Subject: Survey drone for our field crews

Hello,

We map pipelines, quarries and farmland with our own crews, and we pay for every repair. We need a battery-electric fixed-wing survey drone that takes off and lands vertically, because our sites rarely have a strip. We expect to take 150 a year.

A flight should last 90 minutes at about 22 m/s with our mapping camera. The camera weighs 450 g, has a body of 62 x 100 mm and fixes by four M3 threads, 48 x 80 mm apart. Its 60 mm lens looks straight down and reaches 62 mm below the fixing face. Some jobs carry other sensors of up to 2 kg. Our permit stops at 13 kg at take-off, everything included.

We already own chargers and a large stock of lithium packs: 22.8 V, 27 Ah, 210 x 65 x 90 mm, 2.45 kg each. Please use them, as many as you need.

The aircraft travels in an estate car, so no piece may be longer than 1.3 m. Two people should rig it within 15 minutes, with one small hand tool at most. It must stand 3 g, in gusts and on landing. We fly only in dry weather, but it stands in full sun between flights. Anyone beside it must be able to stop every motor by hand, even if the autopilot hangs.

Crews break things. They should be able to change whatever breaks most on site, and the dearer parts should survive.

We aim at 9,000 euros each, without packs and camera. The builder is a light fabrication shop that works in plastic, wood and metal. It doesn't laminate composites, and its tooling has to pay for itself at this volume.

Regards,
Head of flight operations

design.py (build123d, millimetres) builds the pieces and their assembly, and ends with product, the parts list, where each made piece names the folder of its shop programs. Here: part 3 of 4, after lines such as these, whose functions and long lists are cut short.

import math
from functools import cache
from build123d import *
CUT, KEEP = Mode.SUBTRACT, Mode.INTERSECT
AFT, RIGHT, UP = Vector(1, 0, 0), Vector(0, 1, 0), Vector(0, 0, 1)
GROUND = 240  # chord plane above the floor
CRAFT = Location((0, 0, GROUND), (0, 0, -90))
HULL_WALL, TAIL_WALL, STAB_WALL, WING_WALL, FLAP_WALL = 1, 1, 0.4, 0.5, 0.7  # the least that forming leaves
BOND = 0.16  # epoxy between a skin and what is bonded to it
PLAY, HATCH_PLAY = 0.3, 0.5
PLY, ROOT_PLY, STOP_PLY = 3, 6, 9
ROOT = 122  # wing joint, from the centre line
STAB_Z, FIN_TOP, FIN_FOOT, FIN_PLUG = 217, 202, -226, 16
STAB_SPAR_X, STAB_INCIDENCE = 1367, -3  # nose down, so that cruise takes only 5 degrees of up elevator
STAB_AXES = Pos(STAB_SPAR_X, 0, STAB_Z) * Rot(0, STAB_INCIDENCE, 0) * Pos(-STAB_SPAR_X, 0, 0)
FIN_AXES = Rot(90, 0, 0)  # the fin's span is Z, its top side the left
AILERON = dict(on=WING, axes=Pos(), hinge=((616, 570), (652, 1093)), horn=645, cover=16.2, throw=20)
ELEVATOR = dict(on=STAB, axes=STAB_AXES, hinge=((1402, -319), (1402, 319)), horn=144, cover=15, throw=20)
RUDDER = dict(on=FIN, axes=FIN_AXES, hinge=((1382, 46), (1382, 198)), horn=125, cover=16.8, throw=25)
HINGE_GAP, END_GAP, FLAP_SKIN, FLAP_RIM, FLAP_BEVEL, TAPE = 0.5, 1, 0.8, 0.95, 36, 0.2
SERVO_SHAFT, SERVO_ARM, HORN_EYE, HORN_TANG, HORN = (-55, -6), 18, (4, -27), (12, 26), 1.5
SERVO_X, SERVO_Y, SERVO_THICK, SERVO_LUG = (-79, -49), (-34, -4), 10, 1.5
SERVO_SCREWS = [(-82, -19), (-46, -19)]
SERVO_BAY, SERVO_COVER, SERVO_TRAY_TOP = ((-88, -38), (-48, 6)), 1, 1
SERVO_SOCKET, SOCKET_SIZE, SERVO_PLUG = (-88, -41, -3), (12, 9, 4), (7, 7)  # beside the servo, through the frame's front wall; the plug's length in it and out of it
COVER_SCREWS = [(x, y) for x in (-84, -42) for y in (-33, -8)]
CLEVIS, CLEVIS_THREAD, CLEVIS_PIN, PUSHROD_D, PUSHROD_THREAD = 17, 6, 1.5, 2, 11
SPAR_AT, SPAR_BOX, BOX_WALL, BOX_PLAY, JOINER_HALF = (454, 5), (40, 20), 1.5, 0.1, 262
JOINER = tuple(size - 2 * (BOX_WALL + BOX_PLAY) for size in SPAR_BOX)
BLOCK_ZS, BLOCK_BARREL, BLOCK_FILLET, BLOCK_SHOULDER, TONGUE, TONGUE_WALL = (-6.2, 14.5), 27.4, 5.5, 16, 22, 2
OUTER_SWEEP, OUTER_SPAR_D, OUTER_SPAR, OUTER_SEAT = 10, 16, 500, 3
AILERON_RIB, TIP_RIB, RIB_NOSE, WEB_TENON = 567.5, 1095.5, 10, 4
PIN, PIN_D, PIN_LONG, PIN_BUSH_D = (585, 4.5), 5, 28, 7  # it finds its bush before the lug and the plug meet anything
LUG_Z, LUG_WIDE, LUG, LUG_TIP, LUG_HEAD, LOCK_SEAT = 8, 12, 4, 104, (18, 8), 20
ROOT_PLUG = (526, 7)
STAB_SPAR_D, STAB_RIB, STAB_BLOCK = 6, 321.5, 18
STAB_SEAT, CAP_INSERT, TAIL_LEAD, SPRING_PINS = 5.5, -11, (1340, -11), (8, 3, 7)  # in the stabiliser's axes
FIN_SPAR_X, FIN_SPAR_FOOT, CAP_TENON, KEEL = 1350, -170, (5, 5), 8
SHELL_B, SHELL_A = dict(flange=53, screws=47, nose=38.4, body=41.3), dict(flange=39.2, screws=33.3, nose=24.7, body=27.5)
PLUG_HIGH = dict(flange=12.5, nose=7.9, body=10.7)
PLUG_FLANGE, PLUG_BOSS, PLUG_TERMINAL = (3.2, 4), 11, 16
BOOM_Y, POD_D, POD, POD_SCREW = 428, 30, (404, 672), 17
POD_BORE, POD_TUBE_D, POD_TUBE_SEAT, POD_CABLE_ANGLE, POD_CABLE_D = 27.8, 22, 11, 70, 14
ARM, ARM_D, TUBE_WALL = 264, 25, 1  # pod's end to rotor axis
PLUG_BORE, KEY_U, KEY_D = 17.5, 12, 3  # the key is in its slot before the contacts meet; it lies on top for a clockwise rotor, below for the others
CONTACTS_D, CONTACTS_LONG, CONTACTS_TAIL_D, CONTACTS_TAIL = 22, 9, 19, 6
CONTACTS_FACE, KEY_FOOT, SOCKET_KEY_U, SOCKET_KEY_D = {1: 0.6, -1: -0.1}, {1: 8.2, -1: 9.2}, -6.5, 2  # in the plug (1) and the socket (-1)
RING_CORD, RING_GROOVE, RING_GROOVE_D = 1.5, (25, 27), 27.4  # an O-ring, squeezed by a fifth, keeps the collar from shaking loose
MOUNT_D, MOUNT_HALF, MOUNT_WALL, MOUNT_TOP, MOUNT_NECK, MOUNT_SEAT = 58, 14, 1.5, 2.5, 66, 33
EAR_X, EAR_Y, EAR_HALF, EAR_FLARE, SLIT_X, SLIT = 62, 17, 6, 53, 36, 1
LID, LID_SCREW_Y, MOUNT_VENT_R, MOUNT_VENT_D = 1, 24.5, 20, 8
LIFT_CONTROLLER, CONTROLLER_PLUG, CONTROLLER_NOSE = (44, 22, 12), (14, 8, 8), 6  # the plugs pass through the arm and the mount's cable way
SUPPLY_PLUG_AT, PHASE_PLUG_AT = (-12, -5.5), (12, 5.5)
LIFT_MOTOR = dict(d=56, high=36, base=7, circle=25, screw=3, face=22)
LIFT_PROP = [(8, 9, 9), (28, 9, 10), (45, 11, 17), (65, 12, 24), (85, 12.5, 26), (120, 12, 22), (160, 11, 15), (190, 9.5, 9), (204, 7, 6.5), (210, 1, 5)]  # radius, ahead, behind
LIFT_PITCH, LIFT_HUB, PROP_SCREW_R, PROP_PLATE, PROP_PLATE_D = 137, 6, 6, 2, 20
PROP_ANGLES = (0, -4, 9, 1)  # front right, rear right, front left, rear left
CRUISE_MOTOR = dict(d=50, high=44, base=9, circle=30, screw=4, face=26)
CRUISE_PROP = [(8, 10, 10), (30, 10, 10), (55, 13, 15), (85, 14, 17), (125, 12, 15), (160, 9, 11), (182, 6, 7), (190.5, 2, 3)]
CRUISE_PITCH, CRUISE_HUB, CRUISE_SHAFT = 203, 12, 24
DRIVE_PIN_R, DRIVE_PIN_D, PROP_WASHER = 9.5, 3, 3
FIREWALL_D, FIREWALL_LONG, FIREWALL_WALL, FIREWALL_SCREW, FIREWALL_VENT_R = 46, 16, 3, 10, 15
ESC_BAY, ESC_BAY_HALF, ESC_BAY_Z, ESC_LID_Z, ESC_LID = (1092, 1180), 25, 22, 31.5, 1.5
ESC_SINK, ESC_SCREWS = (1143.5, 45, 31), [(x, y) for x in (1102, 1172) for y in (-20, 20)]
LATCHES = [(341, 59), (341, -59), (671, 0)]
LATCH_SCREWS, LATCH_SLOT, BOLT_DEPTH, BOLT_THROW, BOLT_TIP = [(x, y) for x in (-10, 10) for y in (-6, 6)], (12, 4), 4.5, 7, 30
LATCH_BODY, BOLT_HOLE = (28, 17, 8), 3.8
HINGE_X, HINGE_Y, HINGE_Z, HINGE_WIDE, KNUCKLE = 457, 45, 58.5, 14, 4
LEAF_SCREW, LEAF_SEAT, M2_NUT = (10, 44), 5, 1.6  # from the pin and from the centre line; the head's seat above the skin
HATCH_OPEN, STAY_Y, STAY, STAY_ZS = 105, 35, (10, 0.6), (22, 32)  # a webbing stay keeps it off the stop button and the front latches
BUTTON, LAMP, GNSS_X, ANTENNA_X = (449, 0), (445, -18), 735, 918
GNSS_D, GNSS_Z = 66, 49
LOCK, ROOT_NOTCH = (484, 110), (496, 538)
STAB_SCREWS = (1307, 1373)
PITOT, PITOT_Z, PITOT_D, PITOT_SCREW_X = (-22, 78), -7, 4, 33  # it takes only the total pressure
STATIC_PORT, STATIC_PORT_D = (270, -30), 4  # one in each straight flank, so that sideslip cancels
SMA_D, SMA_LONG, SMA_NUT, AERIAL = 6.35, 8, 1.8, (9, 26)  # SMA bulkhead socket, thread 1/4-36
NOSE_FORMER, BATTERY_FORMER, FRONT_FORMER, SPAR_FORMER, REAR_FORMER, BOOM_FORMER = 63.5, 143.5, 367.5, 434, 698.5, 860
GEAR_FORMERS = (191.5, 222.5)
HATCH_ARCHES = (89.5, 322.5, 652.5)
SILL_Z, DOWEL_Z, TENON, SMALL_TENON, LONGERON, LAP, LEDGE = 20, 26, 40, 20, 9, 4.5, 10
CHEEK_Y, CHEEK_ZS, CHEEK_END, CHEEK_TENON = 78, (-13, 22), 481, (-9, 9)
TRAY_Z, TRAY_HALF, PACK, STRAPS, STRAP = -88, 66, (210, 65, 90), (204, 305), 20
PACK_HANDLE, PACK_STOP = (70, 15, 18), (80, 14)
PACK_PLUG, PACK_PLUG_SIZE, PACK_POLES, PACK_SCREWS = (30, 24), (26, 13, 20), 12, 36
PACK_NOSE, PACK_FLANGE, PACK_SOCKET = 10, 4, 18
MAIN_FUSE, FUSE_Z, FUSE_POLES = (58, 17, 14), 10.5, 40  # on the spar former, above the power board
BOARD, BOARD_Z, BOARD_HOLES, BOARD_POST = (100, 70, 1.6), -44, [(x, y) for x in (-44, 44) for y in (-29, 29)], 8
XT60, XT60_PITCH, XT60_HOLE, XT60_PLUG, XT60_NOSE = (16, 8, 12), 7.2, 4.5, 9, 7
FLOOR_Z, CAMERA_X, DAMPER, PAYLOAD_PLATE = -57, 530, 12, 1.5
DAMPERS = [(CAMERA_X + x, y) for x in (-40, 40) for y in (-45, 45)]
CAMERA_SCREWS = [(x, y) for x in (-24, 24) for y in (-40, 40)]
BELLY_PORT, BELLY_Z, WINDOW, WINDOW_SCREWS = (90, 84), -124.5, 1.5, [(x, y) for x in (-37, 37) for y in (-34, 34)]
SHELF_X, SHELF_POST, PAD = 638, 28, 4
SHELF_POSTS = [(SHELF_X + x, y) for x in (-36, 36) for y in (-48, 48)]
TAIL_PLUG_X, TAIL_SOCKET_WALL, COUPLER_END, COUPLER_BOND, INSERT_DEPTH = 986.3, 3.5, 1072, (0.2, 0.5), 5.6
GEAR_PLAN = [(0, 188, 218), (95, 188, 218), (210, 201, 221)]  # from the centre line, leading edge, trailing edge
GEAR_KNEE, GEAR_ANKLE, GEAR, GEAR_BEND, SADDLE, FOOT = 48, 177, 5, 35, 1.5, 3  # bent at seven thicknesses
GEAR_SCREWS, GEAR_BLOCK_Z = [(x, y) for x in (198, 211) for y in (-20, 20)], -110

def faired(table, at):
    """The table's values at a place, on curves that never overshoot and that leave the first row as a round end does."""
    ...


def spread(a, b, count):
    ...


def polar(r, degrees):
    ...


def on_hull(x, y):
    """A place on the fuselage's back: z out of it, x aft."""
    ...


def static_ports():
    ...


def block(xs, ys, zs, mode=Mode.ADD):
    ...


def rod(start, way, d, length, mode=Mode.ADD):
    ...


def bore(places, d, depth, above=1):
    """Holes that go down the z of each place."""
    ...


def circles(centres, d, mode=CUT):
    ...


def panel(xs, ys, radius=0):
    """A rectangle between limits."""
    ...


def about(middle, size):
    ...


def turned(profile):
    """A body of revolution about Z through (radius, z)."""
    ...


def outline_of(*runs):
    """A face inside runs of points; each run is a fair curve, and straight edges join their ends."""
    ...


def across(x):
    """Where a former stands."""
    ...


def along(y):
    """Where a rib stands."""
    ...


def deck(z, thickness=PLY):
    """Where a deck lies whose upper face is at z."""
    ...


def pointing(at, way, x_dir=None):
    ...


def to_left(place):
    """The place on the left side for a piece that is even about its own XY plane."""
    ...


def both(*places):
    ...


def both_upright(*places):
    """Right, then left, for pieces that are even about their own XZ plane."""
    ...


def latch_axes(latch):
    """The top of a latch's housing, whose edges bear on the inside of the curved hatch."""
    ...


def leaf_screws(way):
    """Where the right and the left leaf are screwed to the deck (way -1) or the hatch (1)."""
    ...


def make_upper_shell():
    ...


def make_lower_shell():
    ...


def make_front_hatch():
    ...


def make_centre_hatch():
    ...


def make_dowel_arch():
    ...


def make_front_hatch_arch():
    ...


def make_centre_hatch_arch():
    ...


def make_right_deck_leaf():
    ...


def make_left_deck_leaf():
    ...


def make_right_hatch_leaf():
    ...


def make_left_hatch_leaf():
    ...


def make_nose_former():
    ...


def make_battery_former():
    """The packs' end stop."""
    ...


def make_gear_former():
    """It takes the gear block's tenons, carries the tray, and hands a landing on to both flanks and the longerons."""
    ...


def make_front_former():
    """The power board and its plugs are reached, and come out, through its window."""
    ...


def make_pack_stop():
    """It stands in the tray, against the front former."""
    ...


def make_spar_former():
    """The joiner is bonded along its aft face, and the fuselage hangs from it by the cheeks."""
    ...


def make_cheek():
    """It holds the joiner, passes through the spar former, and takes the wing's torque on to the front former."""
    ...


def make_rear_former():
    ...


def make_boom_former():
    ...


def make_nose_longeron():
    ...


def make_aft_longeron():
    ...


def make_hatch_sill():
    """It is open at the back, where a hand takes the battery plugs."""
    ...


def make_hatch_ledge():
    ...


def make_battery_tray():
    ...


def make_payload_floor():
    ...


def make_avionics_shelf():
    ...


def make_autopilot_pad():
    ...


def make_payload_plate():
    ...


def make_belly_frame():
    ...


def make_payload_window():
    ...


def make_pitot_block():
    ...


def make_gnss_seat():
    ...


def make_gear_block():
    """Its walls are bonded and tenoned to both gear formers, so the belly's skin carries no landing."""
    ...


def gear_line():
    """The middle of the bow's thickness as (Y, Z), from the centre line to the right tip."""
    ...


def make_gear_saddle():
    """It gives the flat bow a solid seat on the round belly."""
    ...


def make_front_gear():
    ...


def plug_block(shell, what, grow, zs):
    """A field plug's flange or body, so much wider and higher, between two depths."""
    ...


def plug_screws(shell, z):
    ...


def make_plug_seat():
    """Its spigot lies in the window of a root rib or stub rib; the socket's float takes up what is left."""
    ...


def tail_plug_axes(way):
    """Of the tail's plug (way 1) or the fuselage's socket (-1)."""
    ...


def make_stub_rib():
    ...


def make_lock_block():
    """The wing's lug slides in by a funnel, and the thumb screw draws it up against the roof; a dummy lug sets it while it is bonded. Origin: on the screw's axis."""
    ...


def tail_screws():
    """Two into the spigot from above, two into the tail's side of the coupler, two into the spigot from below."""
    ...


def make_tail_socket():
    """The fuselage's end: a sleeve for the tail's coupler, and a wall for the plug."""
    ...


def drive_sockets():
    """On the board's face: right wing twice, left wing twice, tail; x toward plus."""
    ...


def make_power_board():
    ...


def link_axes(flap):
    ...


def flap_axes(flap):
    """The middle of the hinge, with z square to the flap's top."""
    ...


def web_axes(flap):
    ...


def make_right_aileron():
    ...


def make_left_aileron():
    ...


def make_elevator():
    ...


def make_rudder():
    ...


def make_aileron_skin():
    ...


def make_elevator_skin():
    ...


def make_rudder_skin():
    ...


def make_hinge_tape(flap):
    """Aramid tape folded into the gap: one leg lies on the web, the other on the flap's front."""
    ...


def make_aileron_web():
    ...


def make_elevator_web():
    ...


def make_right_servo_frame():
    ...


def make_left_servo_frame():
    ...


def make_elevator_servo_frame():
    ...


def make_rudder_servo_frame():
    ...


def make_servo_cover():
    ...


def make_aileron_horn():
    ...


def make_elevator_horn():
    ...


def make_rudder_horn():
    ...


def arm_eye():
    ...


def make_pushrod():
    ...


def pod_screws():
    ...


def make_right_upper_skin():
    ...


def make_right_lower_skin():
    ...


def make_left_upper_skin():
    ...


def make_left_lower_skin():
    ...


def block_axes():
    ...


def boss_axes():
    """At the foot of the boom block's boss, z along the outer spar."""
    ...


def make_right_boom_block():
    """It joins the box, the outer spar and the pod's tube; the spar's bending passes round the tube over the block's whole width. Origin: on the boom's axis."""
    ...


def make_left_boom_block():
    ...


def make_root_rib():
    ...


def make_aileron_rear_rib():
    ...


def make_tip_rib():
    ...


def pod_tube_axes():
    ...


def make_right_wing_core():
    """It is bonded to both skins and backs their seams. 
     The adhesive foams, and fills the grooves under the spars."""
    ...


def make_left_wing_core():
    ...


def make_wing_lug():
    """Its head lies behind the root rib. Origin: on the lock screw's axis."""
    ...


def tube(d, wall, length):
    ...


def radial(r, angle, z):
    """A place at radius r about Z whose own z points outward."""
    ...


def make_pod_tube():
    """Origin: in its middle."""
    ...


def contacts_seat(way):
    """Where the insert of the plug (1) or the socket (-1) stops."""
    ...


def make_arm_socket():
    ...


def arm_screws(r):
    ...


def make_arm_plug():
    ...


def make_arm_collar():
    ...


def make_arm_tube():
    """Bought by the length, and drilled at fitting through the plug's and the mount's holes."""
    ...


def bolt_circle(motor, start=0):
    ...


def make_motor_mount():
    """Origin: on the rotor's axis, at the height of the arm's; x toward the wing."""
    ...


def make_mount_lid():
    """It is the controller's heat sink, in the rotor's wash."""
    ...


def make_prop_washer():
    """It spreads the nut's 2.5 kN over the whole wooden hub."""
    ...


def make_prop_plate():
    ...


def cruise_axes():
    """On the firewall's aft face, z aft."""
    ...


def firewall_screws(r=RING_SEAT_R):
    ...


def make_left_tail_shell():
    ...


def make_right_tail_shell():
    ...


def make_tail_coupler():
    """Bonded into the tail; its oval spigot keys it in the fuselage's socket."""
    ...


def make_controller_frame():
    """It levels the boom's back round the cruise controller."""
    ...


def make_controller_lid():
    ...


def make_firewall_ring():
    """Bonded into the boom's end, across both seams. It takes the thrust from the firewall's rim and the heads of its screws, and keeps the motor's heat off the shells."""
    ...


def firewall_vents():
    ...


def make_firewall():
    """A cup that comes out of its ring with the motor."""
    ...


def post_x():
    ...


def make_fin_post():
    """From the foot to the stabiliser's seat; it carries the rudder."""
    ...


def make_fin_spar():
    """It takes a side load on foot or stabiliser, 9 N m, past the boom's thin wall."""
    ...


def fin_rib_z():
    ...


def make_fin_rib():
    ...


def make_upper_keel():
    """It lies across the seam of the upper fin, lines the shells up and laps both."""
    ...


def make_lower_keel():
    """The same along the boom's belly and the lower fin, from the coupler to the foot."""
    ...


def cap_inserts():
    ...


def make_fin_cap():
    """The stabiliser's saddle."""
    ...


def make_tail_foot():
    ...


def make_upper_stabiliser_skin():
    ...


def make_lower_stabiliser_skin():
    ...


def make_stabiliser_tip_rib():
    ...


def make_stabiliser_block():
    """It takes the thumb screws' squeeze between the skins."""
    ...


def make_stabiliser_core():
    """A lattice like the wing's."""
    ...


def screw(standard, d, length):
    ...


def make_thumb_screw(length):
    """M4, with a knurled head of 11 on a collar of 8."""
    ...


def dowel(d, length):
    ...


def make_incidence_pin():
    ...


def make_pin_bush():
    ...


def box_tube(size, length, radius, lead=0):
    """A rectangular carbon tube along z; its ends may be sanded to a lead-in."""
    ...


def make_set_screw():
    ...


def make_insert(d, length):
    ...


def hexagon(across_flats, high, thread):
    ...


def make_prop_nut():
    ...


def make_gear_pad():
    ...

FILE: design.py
def make_lead_bush(wall):
    """It lines the vent that a motor's leads pass; its flange lies under z = 0."""
    with BuildPart() as part:
        turned([(3.4, wall), (3.95, wall), (3.95, 0), (4.8, 0), (4.8, -1), (3.4, -1)])
    return part.part


def make_collar_ring():
    with BuildPart() as part:
        Torus((ARM_D + RING_CORD) / 2, RING_CORD / 2)
    return part.part


def make_damper():
    with BuildPart() as part:
        turned([(0, 5), (1.5, 5), (1.5, 0), (5, 0), (5, 2), (3.8, DAMPER / 2), (5, DAMPER - 2), (5, DAMPER), (1.5, DAMPER), (1.5, DAMPER - 5), (0, DAMPER - 5)])
    return part.part


def make_stator(motor):
    """An outrunner's foot, bearing tube and twelve wound teeth."""
    r, base, top = motor["d"] / 2, motor["base"], motor["high"] - 6
    with BuildPart() as part:
        turned([(4.05, 0), (r - 3, 0), (r, 3), (r, base - 0.5), (10, base - 0.5), (10, top), (4.05, top)])
        with BuildSketch(Plane.XY.offset(base + 2)):
            with PolarLocations((r + 5) / 2, 12):
                Rectangle(r - 12, 5)
            with PolarLocations(r - 5, 12):
                Rectangle(2, 9)
        extrude(amount=top - base - 2)
        bore([pointing((x, y, 0), -UP) for x, y in bolt_circle(motor, 45)], motor["screw"], base - 1)
        bore([pointing((*polar(MOUNT_VENT_R if motor is LIFT_MOTOR else FIREWALL_VENT_R, angle), 0), -UP) for angle in range(0, 360, 90)], 7, base)
    return part.part


def make_rotor(motor):
    """The bell with its magnet ring and shaft."""
    r, base, high, face = motor["d"] / 2, motor["base"], motor["high"], motor["face"] / 2
    with BuildPart() as part:
        turned([(0, 0.5), (4, 0.5), (4, high - 6), (6, high - 6), (6, high - 4.5), (r - 3, high - 4.5), (r - 3, base), (r, base), (r, high - 4),
                (r - 2.5, high - 1.5), (face + 1, high - 1), (face, high), (0, high)])
        if motor is LIFT_MOTOR:
            rod((0, 0, high), UP, 4, LIFT_HUB + PROP_PLATE)
            bore([Pos(0, y, high) for y in (-PROP_SCREW_R, PROP_SCREW_R)], 3, 4.5)
        else:
            bore([Pos(*polar(0.68 * r, angle), high) for angle in range(0, 360, 60)], 5, 5)
            rod((0, 0, high), UP, 6, CRUISE_SHAFT)
            for x in (-DRIVE_PIN_R, DRIVE_PIN_R):  # the pins drive the hub, so that it can't slip and undo its nut
                rod((x, 0, high), UP, DRIVE_PIN_D, 0.75 * CRUISE_HUB)
    return part.part


def make_propeller(rows, pitch, hub, shaft, hand=1):
    """Two blades along x on a hub that stands on z = 0; hand 1 turns anticlockwise about z."""
    sections = []
    for r in spread(rows[0][0], rows[-2][0] - 12, 14) + [rows[-2][0], rows[-1][0]]:
        ahead, behind = faired(rows, r)
        wide = ahead + behind
        twist = min(math.atan(pitch / (2 * math.pi * r)), math.radians(24)) * min((r - rows[0][0]) / 40, 1)
        thick = max(0.09 * wide, (hub - 1) * (1 - (r - rows[0][0]) / 70), 0.8)
        nose, tail, middle = (Vector(r, hand * y, hub / 2 + y * math.tan(twist)) for y in (ahead, -behind, ahead - 0.4 * wide))
        sections.append(Wire([Edge.make_spline([nose, middle + UP * thick * k, tail], parameters=[0, 0.45, 1]) for k in (0.5, -0.5)]))
    blade = Solid.make_loft(sections)
    with BuildPart() as part:
        rod((0, 0, 0), UP, 2 * rows[0][1] + 7, hub)
        add([blade, blade.rotate(Axis.Z, 180)])
        bore([Pos(0, 0, hub)], shaft + 0.1, hub + 1)
        bore([Pos(0, hand * (PROP_SCREW_R if rows is LIFT_PROP else DRIVE_PIN_R), hub) for hand in (1, -1)], 3.1, hub + 1)
    return part.part


def case(length, width, high, radius=2):
    """An electronic unit that stands on z = 0."""
    with BuildPart() as part:
        extrude(panel(about(0, length), about(0, width), radius), high)
        chamfer(part.faces().sort_by(Axis.Z)[-1].edges(), min(radius / 2, 1))
    return part.part


def keyed_outline(size, shrink):
    """A plug's nose or its socket: two cut corners let it in one way only."""
    x, y = size[0] / 2 - shrink, size[1] / 2 - shrink
    return outline_of(*[[p] for p in ((x, y), (1.5 - x, y), (-x, y - 1.5), (-x, 1.5 - y), (1.5 - x, -y), (x, -y))])


def keyed_plug(size, high, nose):
    """Its body stands on z = 0, and its nose goes down into the socket."""
    with BuildPart() as part:
        add(case(*size[:2], high, 1))
        extrude(keyed_outline(size, 1.1), nose - 0.2, dir=-UP)
    return part.part


def make_lift_controller():
    with BuildPart() as part:
        add(case(*LIFT_CONTROLLER))
        for at in (SUPPLY_PLUG_AT, PHASE_PLUG_AT):
            extrude(Pos(*at, LIFT_CONTROLLER[2]) * keyed_outline(CONTROLLER_PLUG, 1), CONTROLLER_NOSE, dir=-UP, mode=CUT)
    return part.part


def make_board_socket():
    with BuildPart() as part:
        extrude(panel(about(0, XT60[0]), about(0, XT60[1]), 1), XT60[2])
        extrude(Pos(0, 0, XT60[2]) * keyed_outline(XT60, 1), XT60_NOSE, dir=-UP, mode=CUT)
        for x in about(0, XT60_PITCH):
            rod((x, 0, 0), -UP, XT60_HOLE - 0.1, BOARD[2] + 1.5)
    return part.part


def make_servo_socket():
    """Its lead leaves at x = 0."""
    long, wide, high = SOCKET_SIZE
    with BuildPart() as part:
        block((0.2, long), about(0, wide), about(0, high))
        block((long - SERVO_PLUG[0], long), about(0, wide - 1), about(0, high - 1), CUT)
    return part.part


def make_servo_plug():
    long, wide, high = SOCKET_SIZE
    with BuildPart() as part:
        block((long - SERVO_PLUG[0], long + SERVO_PLUG[1]), about(0, wide - 1.1), about(0, high - 1.1))
    return part.part


def spring_pin_contacts(pins):
    """The pads in the fin's cap, whose face is z = 0, or the sprung pins in the stabiliser, pressed in by 1 of their 2."""
    with BuildPart() as part:
        block(about(0, SPRING_PINS[0]), about(0, SPRING_PINS[1]), (2, 2 + SPRING_PINS[2]) if pins else (-SPRING_PINS[2], 0))
        for x in (-2.54, 0, 2.54) * pins:
            rod((x, 0, 0), UP, 1, 2)
    return part.part


def make_cruise_controller():
    """It hangs under the lid, its finned sink in the lid's window; origin under the window."""
    with BuildPart() as part:
        block((-34, 28), (-16, 16), (-15, 0))
        block(about(0, ESC_SINK[1]), about(0, ESC_SINK[2]), (0, ESC_LID + 2))
        for y in range(-12, 13, 4):
            block((-30, 30), about(y, 1.6), (1, 10), CUT)
    return part.part


def make_autopilot():
    with BuildPart() as part:
        add(case(84, 44, 14))
        add(Pos(0, 0, 14) * case(38, 38, 17, 3))
        for x in (-35, -26, 26, 35):
            for y in (-11, 11):
                block(about(x, 4.5), about(y, 15), (9, 14), CUT)  # keyed sockets
    return part.part


def make_gnss():
    r = GNSS_D / 2
    with BuildPart() as part:
        turned([(0, 0), (r - 2, 0), (r, 2), (r, 10), (r - 2, 13.5), (r - 7, 16), (0, 17)])
        for hand in (1, -1):
            block(about(0, 6), (hand * (r - 8), hand * r), (11, 20), CUT)  # status lamps
    return part.part


def spine_fitting(stem, head, high):
    """A button or lamp whose stem passes through the shell."""
    with BuildPart() as part:
        turned([(0, -10), (stem / 2, -10), (stem / 2, 0.05), (head / 2, 0.05), (head / 2, 1.5), (0.4 * head, 2), (0.36 * head, high - 1), (0.25 * head, high), (0, high)])
    return part.part


def make_aerial_socket():
    """It goes through the shell from inside, with its coax."""
    inside = -HULL_WALL - 0.4
    with BuildPart() as part:
        turned([(0, -10), (2, -10), (2, inside - 2), (4.5, inside - 2), (4.5, inside), (SMA_D / 2, inside), (SMA_D / 2, SMA_LONG), (0, SMA_LONG)])
    return part.part


def make_aerial():
    r, high = AERIAL[0] / 2, AERIAL[1]
    with BuildPart() as part:
        turned([(SMA_D / 2, SMA_NUT + 0.5), (r, SMA_NUT + 0.5), (r, 10), (0.8 * r, 11), (0.72 * r, high - 1), (r / 2, high), (0, high), (0, SMA_LONG), (SMA_D / 2, SMA_LONG)])
    return part.part


def make_static_port():
    r = STATIC_PORT_D / 2
    with BuildPart() as part:
        turned([(0.4, 0.5), (3 * r - 1, 0.5), (3 * r, 0), (r, 0), (r, -3), (1, -3), (1, -8), (0.4, -8)])
    return part.part


def make_hatch_stay():
    """Webbing from the hatch's arch to the ledge, wrapped round an edge of each; it lies folded, and is taut when the hatch is open."""
    (low, high), (wide, thick) = STAY_ZS, STAY
    arch, ledge = HATCH_ARCHES[2] + PLY / 2, REAR_FORMER - PLY / 2 - LEDGE
    opened = (Pos(HINGE_X, 0, HINGE_Z) * Rot(0, -HATCH_OPEN, 0) * Pos(arch - HINGE_X, 0, high - HINGE_Z)).position
    bend = (high - low) / 2
    fold = (arch + ledge + math.pi * bend - (opened - Vector(ledge, 0, low)).length) / 2
    with BuildPart() as part:
        with BuildSketch(Plane.XZ):
            with Locations((fold, low + bend)):
                Circle(bend)
                Circle(bend - thick, mode=CUT)
            add(panel((fold, ledge), (low, high)), mode=CUT)
            add([panel((fold, arch + thick), (high - thick, high)), panel((arch, arch + thick), (high, high + 11)), panel((fold, ledge), (low, low + thick)),
                 panel((ledge - thick, ledge), (SILL_Z - PLY, low)), panel((ledge - thick, ledge + LEDGE - 0.5), (SILL_Z - PLY - thick, SILL_Z - PLY))])
        extrude(amount=wide / 2, both=True)
    return part.part


def make_camera():
    """It stands on the payload plate, with its lens through it."""
    with BuildPart() as part:
        add(case(62, 100, 42, 5))
        turned([(0, 0), (30, 0), (30, -40), (28, -42), (28, -62), (24, -62), (23, -58), (0, -58)])
        bore([pointing((x, y, 0), -UP) for x, y in CAMERA_SCREWS], 3, 6)
    return part.part


def make_pack():
    """It is lifted by the webbing loop that it is sold with."""
    long, wide, clear = PACK_HANDLE
    with BuildPart() as part:
        block(about(0, PACK[0]), about(0, PACK[1]), (0, PACK[2]))
        fillet(part.edges(), 3)
        with BuildSketch(Plane.XZ):
            add(panel(about(0, long), (PACK[2] - clear, PACK[2] + clear + 1), 15))
            add(panel(about(0, long - 2), (PACK[2] - clear + 1, PACK[2] + clear), 14), mode=CUT)
        extrude(amount=wide / 2, both=True)
    return part.part


def make_strap():
    """Round both packs and the tray."""
    with BuildPart() as part:
        with BuildSketch(Plane.YZ):
            add(panel(about(0, 2 * TRAY_HALF + 2.4), (TRAY_Z - PLY - 1.2, TRAY_Z + PACK[2] + 1.2), 1.3))
            add(panel(about(0, 2 * TRAY_HALF), (TRAY_Z - PLY, TRAY_Z + PACK[2])), mode=CUT)
        extrude(amount=STRAP / 2, both=True)
    return part.part


def make_pack_socket():
    """Through the front former, whose forward face is z = 0; its flange lies behind, so a pull on the plug bears on the former."""
    wide, high, _ = PACK_PLUG_SIZE
    with BuildPart() as part:
        block(about(0, wide), about(0, high), (-PACK_SOCKET, 0))
        block(about(0, PACK_SCREWS + 8), about(0, high + 4), (-PLY - PACK_FLANGE, -PLY))
        extrude(keyed_outline(PACK_PLUG_SIZE, 1), PACK_NOSE, dir=-UP, mode=CUT)
        bore([Pos(x, 0, -PLY) for x in about(0, PACK_SCREWS)], 3, PACK_FLANGE)
    return part.part


def field_plug(shell, male):
    """One half of a D-subminiature pair; the middle of the pair is z = 0, and this one's flange lies above."""
    def nose(grow):
        x, y = (shell["nose"] + grow) / 2, (PLUG_HIGH["nose"] + grow) / 2
        return Pos(0, 0, PLUG_FLANGE[0]) * outline_of(*[[p] for p in ((-x, y), (1.4 - x, -y), (x - 1.4, -y), (x, y))])

    with BuildPart() as part:
        add([plug_block(shell, "flange", 0, PLUG_FLANGE), plug_block(shell, "body", 0, (PLUG_FLANGE[1], PLUG_TERMINAL))])
        extrude(nose(1.2 if male else 0), 6, dir=-UP)
        if male:
            extrude(nose(0.4), 6, dir=-UP, mode=CUT)
        bore(plug_screws(shell, PLUG_FLANGE[0]), 3.05, 1)
    return part.part

def arm_contacts(way):
    """The insert in an arm's plug (1) or socket (-1). It stops on a shoulder and its groove takes a key; plus and minus differ in size, and the contacts float."""
    pins = [((0, 5), 4), ((0, -5), 5), ((-6.5, 2), 1.5), ((-6.5, -2), 1.5)]
    key_u, key_d = (KEY_U, KEY_D) if way > 0 else (SOCKET_KEY_U, SOCKET_KEY_D)
    face = CONTACTS_FACE[way]
    with BuildPart() as part:
        rod((0, 0, face), UP * way, CONTACTS_D - 0.1, CONTACTS_LONG)
        rod((0, 0, contacts_seat(way)), UP * way, CONTACTS_TAIL_D - 0.2, CONTACTS_TAIL)
        block((KEY_FOOT[way] - 0.2, CONTACTS_D), about(0, key_d + 0.1), (key_u - way * key_d, way * 30), CUT)
        for (x, y), d in pins:
            rod((x, y, face), -UP, d if way > 0 else d + 0.4, 7, Mode.ADD if way > 0 else CUT)
    return part.part


def make_servo_case():
    """In link axes, with the shaft's height at z = 0."""
    with BuildPart() as part:
        block(SERVO_X, SERVO_Y, about(0, SERVO_THICK))
        fillet(part.edges().filter_by(Axis.Y), 1)
        block((SERVO_X[0] - 6, SERVO_X[1] + 6), about(SERVO_SCREWS[0][1], 7), about(0, SERVO_LUG))
        bore([Pos(x, y, 1) for x, y in SERVO_SCREWS], 2.3, 3)
        rod((SERVO_SHAFT[0], SERVO_Y[1], 0), -RIGHT, 5.05, 6, CUT)
    return part.part


def make_servo_arm():
    """The output shaft with its arm; origin on the shaft."""
    with BuildPart() as part:
        with BuildSketch(Plane.XZ):
            Polygon((-3.5, 0), (-2.2, -SERVO_ARM), (2.2, -SERVO_ARM), (3.5, 0), align=None)
            Circle(3.5)
            circles([(0, -SERVO_ARM)], 4.4, Mode.ADD)
            circles([(0, -SERVO_ARM)], CLEVIS_PIN + 0.1)
        extrude(amount=HORN / 2, both=True)
        rod((0, 0, 0), -RIGHT, 7, -SERVO_Y[1])
        rod((0, 0, 0), -RIGHT, 5, 5.5 - SERVO_Y[1])
    return part.part


def make_clevis():
    """Origin on its pin, which lies along y; the rod comes from +z."""
    with BuildPart() as part:
        block((-2, 2), (-2.3, 2.3), (0, 10))
        rod((0, -2.3, 0), RIGHT, 4, 4.6)
        rod((0, 0, 10), UP, 3.8, CLEVIS - 10)
        block((-3, 3), about(0, HORN + 0.2), (-3, 8), CUT)
        rod((0, -3, 0), RIGHT, CLEVIS_PIN, 6, CUT)
        rod((0, 0, 8), UP, PUSHROD_D, CLEVIS, CUT)
    return part.part


def make_latch_housing():
    """Its top is z = 0."""
    with BuildPart() as part:
        block(about(0, LATCH_BODY[0]), about(0, LATCH_BODY[1]), (-LATCH_BODY[2], 0))
        rod((-13, 0, -BOLT_DEPTH), AFT, 3.1, 30, CUT)
        block(about(0, BOLT_THROW + 2.4), (-1.3, 1.3), (-BOLT_DEPTH, 0), CUT)
        bore([Pos(x, y) for x, y in LATCH_SCREWS], 2, 6)
    return part.part


def make_latch_bolt():
    with BuildPart() as part:
        rod((-4, 0, -BOLT_DEPTH), AFT, 3, BOLT_TIP + 4)
        chamfer(part.faces().sort_by(Axis.X)[-1].edges(), 0.5)
        rod((BOLT_THROW / 2, 0, -BOLT_DEPTH), UP, 2.4, BOLT_DEPTH + 4)
    return part.part


# ------------------------------------------------------------------ assembly

def copies(piece, *places):
    return [CRAFT * place * piece for place in places]


def at_each(frames, *places):
    return [frame * place for frame in frames for place in places]


def under(x=0, y=0, z=0):
    """A place for a screw that goes in from below."""
    return Pos(x, y, z) * Rot(180, 0, 0)


if __name__ == "__main__":
    HERE, FLIP = Pos(), Rot(180, 0, 0)
    # Arms and rotors: front right, rear right, front left, rear left
    ARMS = [pointing((x, y, 0), AFT * way, UP) for y in (BOOM_Y, -BOOM_Y) for x, way in zip(POD, (-1, 1))]
    MOUNTS = [arm * pointing((0, 0, ARM), AFT, -UP) for arm in ARMS]
    MOTORS = at_each(MOUNTS, Pos(0, 0, MOUNT_HALF))
    ROTORS = [Pos(motor.position) * Rot(0, 0, 90 + angle) for motor, angle in zip(MOTORS, PROP_ANGLES)]
    HUBS = at_each(ROTORS, Pos(0, 0, LIFT_MOTOR["high"]))
    SPIN = (1, -1, -1, 1)
    KEYED = [arm * Rot(0, 0, 180 * (hand > 0)) for arm, hand in zip(ARMS, SPIN)]  # an arm goes only into a socket of its own hand
    CRUISE = cruise_axes()
    CRUISE_HUB_AT = CRUISE * Pos(0, 0, CRUISE_MOTOR["high"]) * Rot(0, 0, 90)
    # Control surfaces: right aileron, left aileron, elevator, rudder
    FLAPS = [AILERON, AILERON, ELEVATOR, RUDDER]
    FLAP_AXES = both_upright(flap_axes(AILERON).location) + [flap["axes"] * flap_axes(flap).location for flap in FLAPS[2:]]
    LINKS = both_upright(link_axes(AILERON)) + [flap["axes"] * link_axes(flap) for flap in FLAPS[2:]]

    def in_links(*places, upright=False):
        """Places given in link axes, on all four linkages; they may differ with the flap."""
        sets = [[flap["axes"] * link_axes(flap) * (place(flap) if callable(place) else place) for place in places] for flap in FLAPS]
        sets[1] = [to_left(place) * (FLIP if upright else HERE) for place in sets[1]]
        return [place for group in sets for place in group]

    ARM_EYE, EYE = (Vector(x, 0, z) for x, z in (arm_eye(), HORN_EYE))
    ROD_WAY = (EYE - ARM_EYE).normalized()
    CLEVISES = at_each(LINKS, *[pointing(eye, ROD_WAY * end, RIGHT.cross(ROD_WAY)) for eye, end in ((ARM_EYE, 1), (EYE, -1))])
    LATCH_AT = [latch_axes(latch) for latch in LATCHES]
    HINGES = [Pos(HINGE_X, y, HINGE_Z) for y in (HINGE_Y, -HINGE_Y)]
    LEAF_SCREW_AT = leaf_screws(-1) + leaf_screws(1)
    ROOT_RIB_Y = PLAY + ROOT_PLY / 2
    # Field plugs: right root, left root, tail
    SOCKETS = [pointing((ROOT_PLUG[0], hand * ROOT, ROOT_PLUG[1]), RIGHT * -hand, AFT * hand) for hand in (1, -1)] + [tail_plug_axes(-1)]
    PLUGS = at_each(SOCKETS, Rot(0, 180, 0))
    PLUG_SCREW_AT = [frame * screw for frame, shell in zip(SOCKETS + PLUGS, (SHELL_B, SHELL_B, SHELL_A) * 2) for screw in plug_screws(shell, PLUG_FLANGE[0])]
    SPAR_FACE, FRONT_FACE = SPAR_FORMER - PLY / 2, FRONT_FORMER - PLY / 2
    BOARD_AT = pointing((SPAR_FACE - BOARD_POST, 0, BOARD_Z), -AFT, -RIGHT)
    FUSE_AT = pointing((SPAR_FACE, 0, FUSE_Z), -AFT, RIGHT)
    PACK_X = BATTERY_FORMER + PLY / 2 + 0.5 + PACK[0] / 2
    PACK_SOCKETS = [pointing((FRONT_FACE, hand * PACK_PLUG[0], PACK_PLUG[1]), -AFT, RIGHT) for hand in (1, -1)]
    PACK_SCREW_AT = at_each(PACK_SOCKETS, *[Pos(x, 0) for x in about(0, PACK_SCREWS)])
    BOARD_SOCKETS = at_each([BOARD_AT], *drive_sockets())
    SUPPLY_PLUGS, PHASE_PLUGS = (at_each(MOUNTS, Pos(*at, LIFT_CONTROLLER[2] - MOUNT_HALF)) for at in (SUPPLY_PLUG_AT, PHASE_PLUG_AT))
    HORNS_AT = in_links(along(0))
    PLATE_Z, SHELF_Z = FLOOR_Z + DAMPER + PAYLOAD_PLATE, FLOOR_Z + SHELF_POST + PLY
    RADIO_AT, REGULATOR_AT = Pos(SHELF_X, 22, FLOOR_Z), Pos(SHELF_X, -24, FLOOR_Z)
    AIRSPEED_AT = pointing((NOSE_FORMER + PLY / 2, 0, -32), AFT, RIGHT)
    GEAR_Z = gear_line()[0][1] - GEAR / 2
    TAIL_SCREW_AT, AERIAL_AT = tail_screws(), on_hull(ANTENNA_X, 0)
    RIBS = lambda y: both(along(y))
    cross_tube = lambda x, z, start: pointing((x, start, z), RIGHT, AFT)
    POD_TUBES = both(pod_tube_axes())
    GROMMETS = both_upright(pod_tube_axes() * radial(POD_TUBE_D / 2 - 4.5, POD_CABLE_ANGLE, 0))
    OUTER_SPARS = both_upright(block_axes() * boss_axes() * Pos(0, 0, -OUTER_SEAT))
    SPRING_PINS_AT = STAB_AXES * Pos(TAIL_LEAD[0], 0, TAIL_LEAD[1])

    assembly = Compound(children=[
        *copies(make_lower_shell(), HERE),  # Lower shell
        *copies(make_upper_shell(), HERE),  # Upper shell
        *copies(make_nose_former(), across(NOSE_FORMER)),  # Nose former
        *copies(make_battery_former(), across(BATTERY_FORMER)),  # Battery former
        *copies(make_gear_former(), *map(across, GEAR_FORMERS)),  # Gear former
        *copies(make_front_former(), across(FRONT_FORMER)),  # Front former
        *copies(make_spar_former(), across(SPAR_FORMER)),  # Spar former
        *copies(make_rear_former(), across(REAR_FORMER)),  # Rear former
        *copies(make_boom_former(), across(BOOM_FORMER)),  # Boom former
        *copies(make_nose_longeron(), HERE, FLIP),  # Nose longeron
        *copies(make_aft_longeron(), HERE, FLIP),  # Aft longeron
        *copies(make_hatch_sill(), deck(SILL_Z)),  # Hatch sill
        *copies(make_hatch_ledge(), deck(SILL_Z)),  # Hatch ledge
        *copies(make_battery_tray(), deck(TRAY_Z)),  # Battery tray
        *copies(make_payload_floor(), deck(FLOOR_Z)),  # Payload floor
        *copies(make_stub_rib(), *RIBS(ROOT - ROOT_RIB_Y)),  # Stub rib
        *copies(make_pin_bush(), *both_upright(pointing((PIN[0], ROOT - PLAY, PIN[1]), -RIGHT))),  # Pin bush
        *copies(make_cheek(), *RIBS(CHEEK_Y)),  # Cheek
        *copies(box_tube(JOINER, 2 * JOINER_HALF, 1, lead=0.8), cross_tube(*SPAR_AT, -JOINER_HALF)),  # Wing joiner
        *copies(make_lock_block(), Pos(*LOCK), Pos(LOCK[0], -LOCK[1]) * Rot(0, 0, 180)),  # Lock block
        *copies(make_thumb_screw(16), *both_upright(Pos(*LOCK, LOCK_SEAT))),  # Wing thumb screw
        *copies(make_tail_socket(), HERE),  # Tail socket
        *copies(make_plug_seat(), *SOCKETS[:2], *PLUGS[:2]),  # Plug seat
        *copies(field_plug(SHELL_B, False), *SOCKETS[:2]),  # Root socket
        *copies(field_plug(SHELL_B, True), *PLUGS[:2]),  # Root plug
        *copies(field_plug(SHELL_A, False), SOCKETS[2]),  # Boom socket
        *copies(field_plug(SHELL_A, True), PLUGS[2]),  # Boom plug
        *copies(screw("TAPPING", 2.2, 6.5), *PLUG_SCREW_AT),  # Plug screw
        # gear
        *copies(make_gear_block(), HERE),  # Gear block
        *copies(make_insert(4, 8), *[Pos(x, y, GEAR_BLOCK_Z) for x, y in GEAR_SCREWS]),  # Gear insert
        *copies(make_gear_saddle(), HERE),  # Gear saddle
        *copies(make_front_gear(), HERE),  # Front gear
        *copies(screw("ISO7380", 4, 20), *[under(x, y, GEAR_Z) for x, y in GEAR_SCREWS]),  # Gear screw
        *copies(make_gear_pad(), *both_upright(Pos(sum(GEAR_PLAN[-1][1:]) / 2 - 1, GEAR_PLAN[-1][0] - 11, FOOT - GROUND))),  # Gear pad
        # hatches
        *copies(make_front_hatch(), HERE),  # Front hatch
        *copies(make_dowel_arch(), across(HATCH_ARCHES[0])),  # Dowel arch
        *copies(dowel(4, 32), pointing((HATCH_ARCHES[0] + PLY / 2, 0, DOWEL_Z), -AFT)),  # Hatch dowel
        *copies(make_front_hatch_arch(), across(HATCH_ARCHES[1])),  # Front hatch arch
        *copies(make_centre_hatch(), HERE),  # Centre hatch
        *copies(make_centre_hatch_arch(), across(HATCH_ARCHES[2])),  # Centre hatch arch
        *copies(make_hatch_stay(), Pos(0, STAY_Y)),  # Hatch stay
        *copies(make_right_deck_leaf(), HINGES[0]),  # Right deck leaf
        *copies(make_left_deck_leaf(), HINGES[1]),  # Left deck leaf
        *copies(make_right_hatch_leaf(), HINGES[0]),  # Right hatch leaf
        *copies(make_left_hatch_leaf(), HINGES[1]),  # Left hatch leaf
        *copies(dowel(2, HINGE_WIDE), *at_each(HINGES, pointing((0, -HINGE_WIDE / 2, 0), RIGHT))),  # Hinge pin
        *copies(screw("ISO7045", 2, 8), *at_each(LEAF_SCREW_AT, Pos(0, 0, LEAF_SEAT))),  # Hinge screw
        *copies(hexagon(4, M2_NUT, 2), *at_each(LEAF_SCREW_AT, Pos(0, 0, -HULL_WALL - BOND - M2_NUT))),  # Hinge nut
        *copies(make_latch_housing(), *LATCH_AT),  # Latch housing
        *copies(make_latch_bolt(), *LATCH_AT),  # Latch bolt
        *copies(screw("ISO7045", 2, 6), *[on_hull(*latch) * Pos(x, y) for latch in LATCHES for x, y in LATCH_SCREWS]),  # Latch screw
        # supply
        *copies(make_pack(), *[Pos(PACK_X, hand * (TRAY_HALF - PACK[1] / 2), TRAY_Z) for hand in (1, -1)]),  # Battery pack
        *copies(make_strap(), *[Pos(x, 0, 0) for x in STRAPS]),  # Battery strap
        *copies(make_pack_socket(), *PACK_SOCKETS),  # Battery socket
        *copies(screw("ISO7380", 3, 8), *PACK_SCREW_AT),  # Socket screw
        *copies(keyed_plug(PACK_PLUG_SIZE, PACK_PLUG_SIZE[2], PACK_NOSE), *PACK_SOCKETS),  # Battery plug
        *copies(make_pack_stop(), across(FRONT_FACE - STOP_PLY / 2)),  # Pack stop
        *copies(case(*MAIN_FUSE), FUSE_AT),  # Main fuse
        *copies(make_power_board(), BOARD_AT),  # Power board
        *copies(make_board_socket(), *BOARD_SOCKETS),  # Board socket
        *copies(keyed_plug(XT60, XT60_PLUG, XT60_NOSE), *at_each(BOARD_SOCKETS, Pos(0, 0, XT60[2]))),  # Loom plug
        *copies(hexagon(5.5, BOARD_POST, 3), *at_each([BOARD_AT], *[Pos(x, y, -BOARD_POST) for x, y in BOARD_HOLES])),  # Board post
        *copies(screw("ISO7380", 3, 5), *at_each([BOARD_AT], *[Pos(x, y, BOARD[2]) for x, y in BOARD_HOLES])),  # Board screw
        *copies(screw("ISO7380", 3, 6), *at_each([BOARD_AT], *[under(x, y, -BOARD_POST - PLY) for x, y in BOARD_HOLES])),  # Post screw
        *copies(case(45, 26, 12), REGULATOR_AT),  # Regulator
        # avionics and payload
        *copies(hexagon(5.5, SHELF_POST, 3), *[Pos(x, y, FLOOR_Z) for x, y in SHELF_POSTS]),  # Shelf post
        *copies(make_avionics_shelf(), deck(SHELF_Z)),  # Avionics shelf
        *copies(screw("ISO7380", 3, 8), *[Pos(x, y, SHELF_Z) for x, y in SHELF_POSTS]),  # Shelf screw
        *copies(screw("ISO7380", 3, 6), *[under(x, y, FLOOR_Z - PLY) for x, y in DAMPERS + SHELF_POSTS]),  # Floor screw
        *copies(make_autopilot_pad(), *[Pos(SHELF_X + x, 0, SHELF_Z + PAD / 2) for x in (-30, 30)]),  # Autopilot pad
        *copies(make_autopilot(), Pos(SHELF_X, 0, SHELF_Z + PAD)),  # Autopilot
        *copies(case(58, 33, 14), RADIO_AT),  # Radio
        *copies(make_gnss_seat(), HERE),  # GNSS seat
        *copies(make_gnss(), Pos(GNSS_X, 0, GNSS_Z)),  # GNSS receiver
        *copies(spine_fitting(8.3, 11, 4), on_hull(*BUTTON)),  # Arming button
        *copies(spine_fitting(5.3, 7, 4), on_hull(*LAMP)),  # Status lamp
        *copies(make_aerial_socket(), AERIAL_AT),  # Aerial socket
        *copies(hexagon(8, SMA_NUT, SMA_D), AERIAL_AT * Pos(0, 0, 0.02)),  # Aerial nut
        *copies(make_aerial(), AERIAL_AT),  # Aerial
        *copies(make_static_port(), *static_ports()),  # Static port
        *copies(make_pitot_block(), HERE),  # Pitot block
        *copies(tube(PITOT_D, 1.2, PITOT[1] - PITOT[0]), pointing((PITOT[0], 0, PITOT_Z), AFT)),  # Pitot tube
        *copies(make_insert(3, 4), Pos(PITOT_SCREW_X, 0, PITOT_Z + 9)),  # Pitot insert
        *copies(make_set_screw(), Pos(PITOT_SCREW_X, 0, PITOT_Z + PITOT_D / 2 + 6)),  # Pitot screw
        *copies(case(32, 22, 12), AIRSPEED_AT),  # Airspeed unit
        *copies(make_damper(), *[Pos(x, y, FLOOR_Z) for x, y in DAMPERS]),  # Damper
        *copies(make_payload_plate(), Pos(CAMERA_X, 0) * deck(PLATE_Z, PAYLOAD_PLATE)),  # Payload plate
        *copies(screw("ISO7380", 3, 5), *[Pos(x, y, PLATE_Z) for x, y in DAMPERS]),  # Damper screw
        *copies(make_camera(), Pos(CAMERA_X, 0, PLATE_Z)),  # Camera
        *copies(screw("ISO7380", 3, 6), *[under(CAMERA_X + x, y, PLATE_Z - PAYLOAD_PLATE) for x, y in CAMERA_SCREWS]),  # Camera screw
        *copies(make_belly_frame(), HERE),  # Belly frame
        *copies(make_payload_window(), Pos(CAMERA_X, 0) * deck(BELLY_Z, WINDOW)),  # Payload window
        *copies(screw("TAPPING", 2.2, 6.5), *[under(CAMERA_X + x, y, BELLY_Z - WINDOW) for x, y in WINDOW_SCREWS]),  # Window screw
        # wings
        *copies(make_right_lower_skin(), HERE),  # Right lower skin
        *copies(make_right_upper_skin(), HERE),  # Right upper skin
        *copies(make_left_lower_skin(), HERE),  # Left lower skin
        *copies(make_left_upper_skin(), HERE),  # Left upper skin
        *copies(make_right_wing_core(), HERE),  # Right wing core
        *copies(make_left_wing_core(), HERE),  # Left wing core
        *copies(box_tube(SPAR_BOX, BOOM_Y - BLOCK_SHOULDER - ROOT - PLAY, 2), *both_upright(cross_tube(*SPAR_AT, ROOT + PLAY))),  # Wing spar
        *copies(make_right_boom_block(), block_axes()),  # Right boom block
        *copies(make_left_boom_block(), Pos(SPAR_AT[0], -BOOM_Y)),  # Left boom block
        *copies(tube(OUTER_SPAR_D, 1, OUTER_SPAR), *OUTER_SPARS),  # Outer spar
        *copies(make_root_rib(), *RIBS(ROOT + ROOT_RIB_Y)),  # Root rib
        *copies(make_aileron_rear_rib(), *RIBS(AILERON_RIB)),  # Aileron rear rib
        *copies(make_tip_rib(), *RIBS(TIP_RIB)),  # Tip rib
        *copies(make_aileron_web(), *both(web_axes(AILERON))),  # Aileron web
        *copies(make_incidence_pin(), *both_upright(pointing((PIN[0], ROOT + PLAY + ROOT_PLY, PIN[1]), -RIGHT))),  # Incidence pin
        *copies(make_wing_lug(), *both(Pos(*LOCK, LUG_Z))),  # Wing lug
        *copies(make_pod_tube(), *POD_TUBES),  # Pod tube
        *copies(tube(POD_CABLE_D - 0.1, 0.7, 5.5), *GROMMETS),  # Pod grommet
        *copies(make_arm_socket(), *KEYED),  # Arm socket
        *copies(dowel(SOCKET_KEY_D, 5), *at_each(KEYED, radial(KEY_FOOT[-1], 0, SOCKET_KEY_U))),  # Socket key
        *copies(arm_contacts(-1), *KEYED),  # Socket contacts
        *copies(screw("ISO7380", 3, 5), *both_upright(*pod_screws())),  # Pod screw
        # lift arms
        *copies(make_arm_plug(), *KEYED),  # Arm plug
        *copies(arm_contacts(1), *KEYED),  # Plug contacts
        *copies(dowel(KEY_D, 6), *at_each(KEYED, radial(KEY_FOOT[1], 0, KEY_U))),  # Arm key
        *copies(make_arm_collar(), *ARMS),  # Arm collar
        *copies(make_collar_ring(), *at_each(ARMS, Pos(0, 0, sum(RING_GROOVE) / 2))),  # Collar ring
        *copies(make_arm_tube(), *KEYED),  # Arm tube
        *copies(screw("ISO7380", 3, 5), *at_each(KEYED, *arm_screws(ARM_D / 2))),  # Arm screw
        *copies(make_motor_mount(), *MOUNTS),  # Motor mount
        *copies(screw("ISO4762", 2.5, 12), *at_each(MOUNTS, *[Pos(EAR_X, y, EAR_HALF) for y in (-EAR_Y, EAR_Y)])),  # Clamp screw
        *copies(screw("TAPPING", 2.9, 6.5), *at_each(MOUNTS, Pos(EAR_X, 0, MOUNT_HALF))),  # Mount pin screw
        *copies(make_lead_bush(MOUNT_TOP), *at_each(MOTORS, Pos(-MOUNT_VENT_R, 0, -MOUNT_TOP))),  # Lead bush
        *copies(make_mount_lid(), *at_each(MOUNTS, deck(-MOUNT_HALF, LID))),  # Mount lid
        *copies(screw("ISO7045", 2.5, 6), *at_each(MOUNTS, *[under(0, y, -MOUNT_HALF - LID) for y in (-LID_SCREW_Y, LID_SCREW_Y)])),  # Lid screw
        *copies(make_lift_controller(), *at_each(MOUNTS, Pos(0, 0, -MOUNT_HALF))),  # Lift controller
        *copies(keyed_plug(CONTROLLER_PLUG, CONTROLLER_PLUG[2], CONTROLLER_NOSE), *SUPPLY_PLUGS),  # Supply plug
        *copies(keyed_plug(CONTROLLER_PLUG, CONTROLLER_PLUG[2], CONTROLLER_NOSE), *PHASE_PLUGS),  # Phase plug
        *copies(make_stator(LIFT_MOTOR), *MOTORS),  # Lift stator
        *copies(make_rotor(LIFT_MOTOR), *ROTORS),  # Lift rotor
        *copies(screw("ISO4762", 3, 8), *at_each(MOTORS, *[under(x, y, -MOUNT_TOP) for x, y in bolt_circle(LIFT_MOTOR, 45)])),  # Motor screw
        *copies(make_propeller(LIFT_PROP, LIFT_PITCH, LIFT_HUB, 4, 1), HUBS[0], HUBS[3]),  # Anticlockwise propeller
        *copies(make_propeller(LIFT_PROP, LIFT_PITCH, LIFT_HUB, 4, -1), HUBS[1], HUBS[2]),  # Clockwise propeller
        *copies(make_prop_plate(), *at_each(HUBS, Pos(0, 0, LIFT_HUB + PROP_PLATE / 2))),  # Prop plate
        *copies(screw("ISO4762", 3, 12), *at_each(HUBS, *[Pos(0, y, LIFT_HUB + PROP_PLATE) for y in (-PROP_SCREW_R, PROP_SCREW_R)])),  # Prop screw
        # tail
        *copies(make_right_tail_shell(), FIN_AXES),  # Right tail shell
        *copies(make_left_tail_shell(), FIN_AXES),  # Left tail shell
        *copies(make_tail_coupler(), HERE),  # Tail coupler
        *copies(make_insert(3, 4), *at_each(TAIL_SCREW_AT, Pos(0, 0, -INSERT_DEPTH))),  # Coupler insert
        *copies(screw("ISO7380", 3, 10), *at_each(TAIL_SCREW_AT, Pos(0, 0, 0.03))),  # Tail screw
        *copies(make_fin_post(), across(post_x())),  # Fin post
        *copies(make_fin_spar(), across(FIN_SPAR_X)),  # Fin spar
        *copies(make_fin_rib(), Pos(0, 0, fin_rib_z())),  # Fin rib
        *copies(make_upper_keel(), along(0)),  # Upper keel
        *copies(make_lower_keel(), along(0)),  # Lower keel
        *copies(make_fin_cap(), HERE),  # Fin cap
        *copies(make_insert(4, 8), *cap_inserts()),  # Cap insert
        *copies(spring_pin_contacts(False), SPRING_PINS_AT),  # Saddle contacts
        *copies(make_tail_foot(), HERE),  # Tail foot
        *copies(make_controller_frame(), HERE),  # Controller frame
        *copies(make_controller_lid(), Pos(0, 0, ESC_LID_Z + ESC_LID / 2)),  # Controller lid
        *copies(make_cruise_controller(), Pos(ESC_SINK[0], 0, ESC_LID_Z)),  # Cruise controller
        *copies(screw("TAPPING", 2.2, 6.5), *[Pos(x, y, ESC_LID_Z + ESC_LID) for x, y in ESC_SCREWS]),  # Controller screw
        *copies(make_firewall_ring(), HERE),  # Firewall ring
        *copies(make_firewall(), CRUISE),  # Firewall
        *copies(make_lead_bush(FIREWALL_WALL), CRUISE * Pos(*firewall_vents()[0], -FIREWALL_WALL)),  # Firewall bush
        *copies(screw("ISO7380", 3, 5), *at_each([CRUISE], *firewall_screws())),  # Firewall screw
        *copies(make_stator(CRUISE_MOTOR), CRUISE * Rot(0, 0, 45)),  # Cruise stator
        *copies(make_rotor(CRUISE_MOTOR), CRUISE),  # Cruise rotor
        *copies(screw("ISO4762", 4, 10), *at_each([CRUISE], *[under(x, y, -FIREWALL_WALL) for x, y in bolt_circle(CRUISE_MOTOR)])),  # Cruise motor screw
        *copies(make_propeller(CRUISE_PROP, CRUISE_PITCH, CRUISE_HUB, 6), CRUISE_HUB_AT * Pos(0, 0, CRUISE_HUB) * FLIP),  # Cruise propeller
        *copies(make_prop_washer(), CRUISE_HUB_AT * Pos(0, 0, CRUISE_HUB + PROP_WASHER / 2)),  # Prop washer
        *copies(make_prop_nut(), CRUISE_HUB_AT * Pos(0, 0, CRUISE_HUB + PROP_WASHER)),  # Prop nut
        *copies(make_lower_stabiliser_skin(), STAB_AXES),  # Lower stabiliser skin
        *copies(make_upper_stabiliser_skin(), STAB_AXES),  # Upper stabiliser skin
        *copies(make_stabiliser_block(), STAB_AXES),  # Stabiliser block
        *copies(spring_pin_contacts(True), SPRING_PINS_AT),  # Stabiliser contacts
        *copies(make_stabiliser_core(), STAB_AXES),  # Stabiliser core
        *copies(tube(STAB_SPAR_D, 1, 2 * STAB_RIB + PLY), cross_tube(STAB_SPAR_X, STAB_Z, -STAB_RIB - PLY / 2)),  # Stabiliser spar
        *copies(make_stabiliser_tip_rib(), *both(STAB_AXES * along(STAB_RIB))),  # Stabiliser tip rib
        *copies(make_elevator_web(), STAB_AXES * web_axes(ELEVATOR)),  # Elevator web
        *copies(make_thumb_screw(25), *[STAB_AXES * Pos(x, 0, STAB_SEAT) for x in STAB_SCREWS]),  # Stabiliser thumb screw
        # control surfaces
        *copies(make_right_aileron(), FLAP_AXES[0]),  # Right aileron
        *copies(make_left_aileron(), FLAP_AXES[1]),  # Left aileron
        *copies(make_elevator(), FLAP_AXES[2]),  # Elevator
        *copies(make_rudder(), FLAP_AXES[3]),  # Rudder
        *copies(make_aileron_skin(), *both(FLAP_AXES[0] * deck(0, FLAP_SKIN))),  # Aileron skin
        *copies(make_elevator_skin(), FLAP_AXES[2] * deck(0, FLAP_SKIN)),  # Elevator skin
        *copies(make_rudder_skin(), FLAP_AXES[3] * deck(0, FLAP_SKIN)),  # Rudder skin
        *copies(make_hinge_tape(AILERON), *FLAP_AXES[:2]),  # Aileron hinge tape
        *copies(make_hinge_tape(ELEVATOR), FLAP_AXES[2]),  # Elevator hinge tape
        *copies(make_hinge_tape(RUDDER), FLAP_AXES[3]),  # Rudder hinge tape
        *copies(make_aileron_horn(), *HORNS_AT[:2]),  # Aileron horn
        *copies(make_elevator_horn(), HORNS_AT[2]),  # Elevator horn
        *copies(make_rudder_horn(), HORNS_AT[3]),  # Rudder horn
        *copies(make_right_servo_frame(), LINKS[0]),  # Right servo frame
        *copies(make_left_servo_frame(), LINKS[1]),  # Left servo frame
        *copies(make_elevator_servo_frame(), LINKS[2]),  # Elevator servo frame
        *copies(make_rudder_servo_frame(), LINKS[3]),  # Rudder servo frame

        *copies(make_servo_socket(), *in_links(Pos(SERVO_SOCKET))),  # Servo socket
        *copies(make_servo_plug(), *in_links(Pos(SERVO_SOCKET))),  # Servo plug
        *copies(make_servo_case(), *in_links(Pos(0, 0, SERVO_SHAFT[1]))),  # Servo case
        *copies(make_servo_arm(), *[link * Pos(SERVO_SHAFT[0], 0, SERVO_SHAFT[1]) * Rot(0, 0, 180 * (k == 1)) for k, link in enumerate(LINKS)]),  # Servo arm
        *copies(screw("TAPPING", 2.2, 6.5), *in_links(*[under(x, y, SERVO_SHAFT[1] - SERVO_LUG / 2) for x, y in SERVO_SCREWS], upright=True)),  # Servo screw
        *copies(make_servo_cover(), *in_links(lambda flap: Pos(0, 0, SERVO_COVER / 2 - flap["cover"]))),  # Servo cover
        *copies(screw("TAPPING", 2.2, 6.5), *in_links(*[lambda flap, at=at: under(*at, -flap["cover"]) for at in COVER_SCREWS], upright=True)),  # Cover screw
        *copies(make_pushrod(), *at_each(LINKS, pointing((ARM_EYE + EYE) / 2, ROD_WAY))),  # Pushrod
        *copies(make_clevis(), *CLEVISES),  # Clevis
        *copies(hexagon(4, M2_NUT, PUSHROD_D), *at_each(CLEVISES, Pos(0, 0, CLEVIS))),  # Clevis nut
        *copies(dowel(CLEVIS_PIN, 5), *at_each(LINKS, *[pointing(eye - RIGHT * 2.5, RIGHT) for eye in (ARM_EYE, EYE)])),  # Clevis pin
    ])

    # -------------------------------------------------------------- product

    def point(at):
        """A point in aircraft axes, as it lies in the product."""
        return [round(v, 3) for v in (CRAFT * (at if isinstance(at, Location) else Pos(at))).position]

    def way(direction, frame=HERE):
        return [round(v, 5) for v in (CRAFT * frame * Pos(direction)).position - (CRAFT * frame).position]

    def each(piece, count=1, group=0):
        """The copies in one of a piece's groups (a side, an arm, a linkage)."""
        return [f"{piece}-{group * count + k + 1}" for k in range(count)]

    def one(piece, group=0):
        return f"{piece}-{group + 1}"

    def made(material, finish, *names, **more):
        return {name: dict(folder=name.lower().replace(" ", "_"), material=material, finish=finish, **more) for name in names}

    def bought(name, finish, grams=None, material=None, **more):
        return {key: value for key, value in dict(bought=name, finish=finish, grams=grams, material=material, **more).items() if value is not None}

    def thread(d, pitch, start, end, male=False):
        return {"male": male, "d": d, "pitch": pitch, "from": list(start), "to": list(end)}

    def tapped(places, d, pitch, start, end):
        return [thread(d, pitch, (x, y, start), (x, y, end)) for x, y in places]

    WHITE, BLACK, STEEL = "#eef0f3 paint", "#17181a plastic", "stainless steel"
    ANODISED = "#1c1d20 anodised"
    LIFT = "outrunner motor 5008, 260 rpm/V, 12 cells, 45 A, with its ball bearings"
    PUSHER = "outrunner motor 4120, 250 rpm/V, 12 cells, 35 A, with its ball bearings and a two-pin propeller driver"
    SERVO = "slim wing servo 30 x 10 x 30, metal gears, 7.4 V, 0.7 N m"
    LATCH = "spring hatch latch, bolt 3 x 7 throw"
    ROOT_PAIR = "D-subminiature connector 9W4 on float bushes, 0.4 each way, 4 x 70 A high-conductivity contacts and 5 x 5 A"
    TAIL_PAIR = "D-subminiature connector 7W2 on float bushes, 0.4 each way, 2 x 70 A high-conductivity contacts and 5 x 5 A"
    CONTACTS = "round keyed arm connector 22, floating contacts, 2 x 60 A and 2 signals"
    PACK_PAIR = "anti-spark battery connector QS8-S, 150 A, 300 A in bursts"
    SADDLE_PAIR = "spring-pin connector, 3 poles, 5 A"
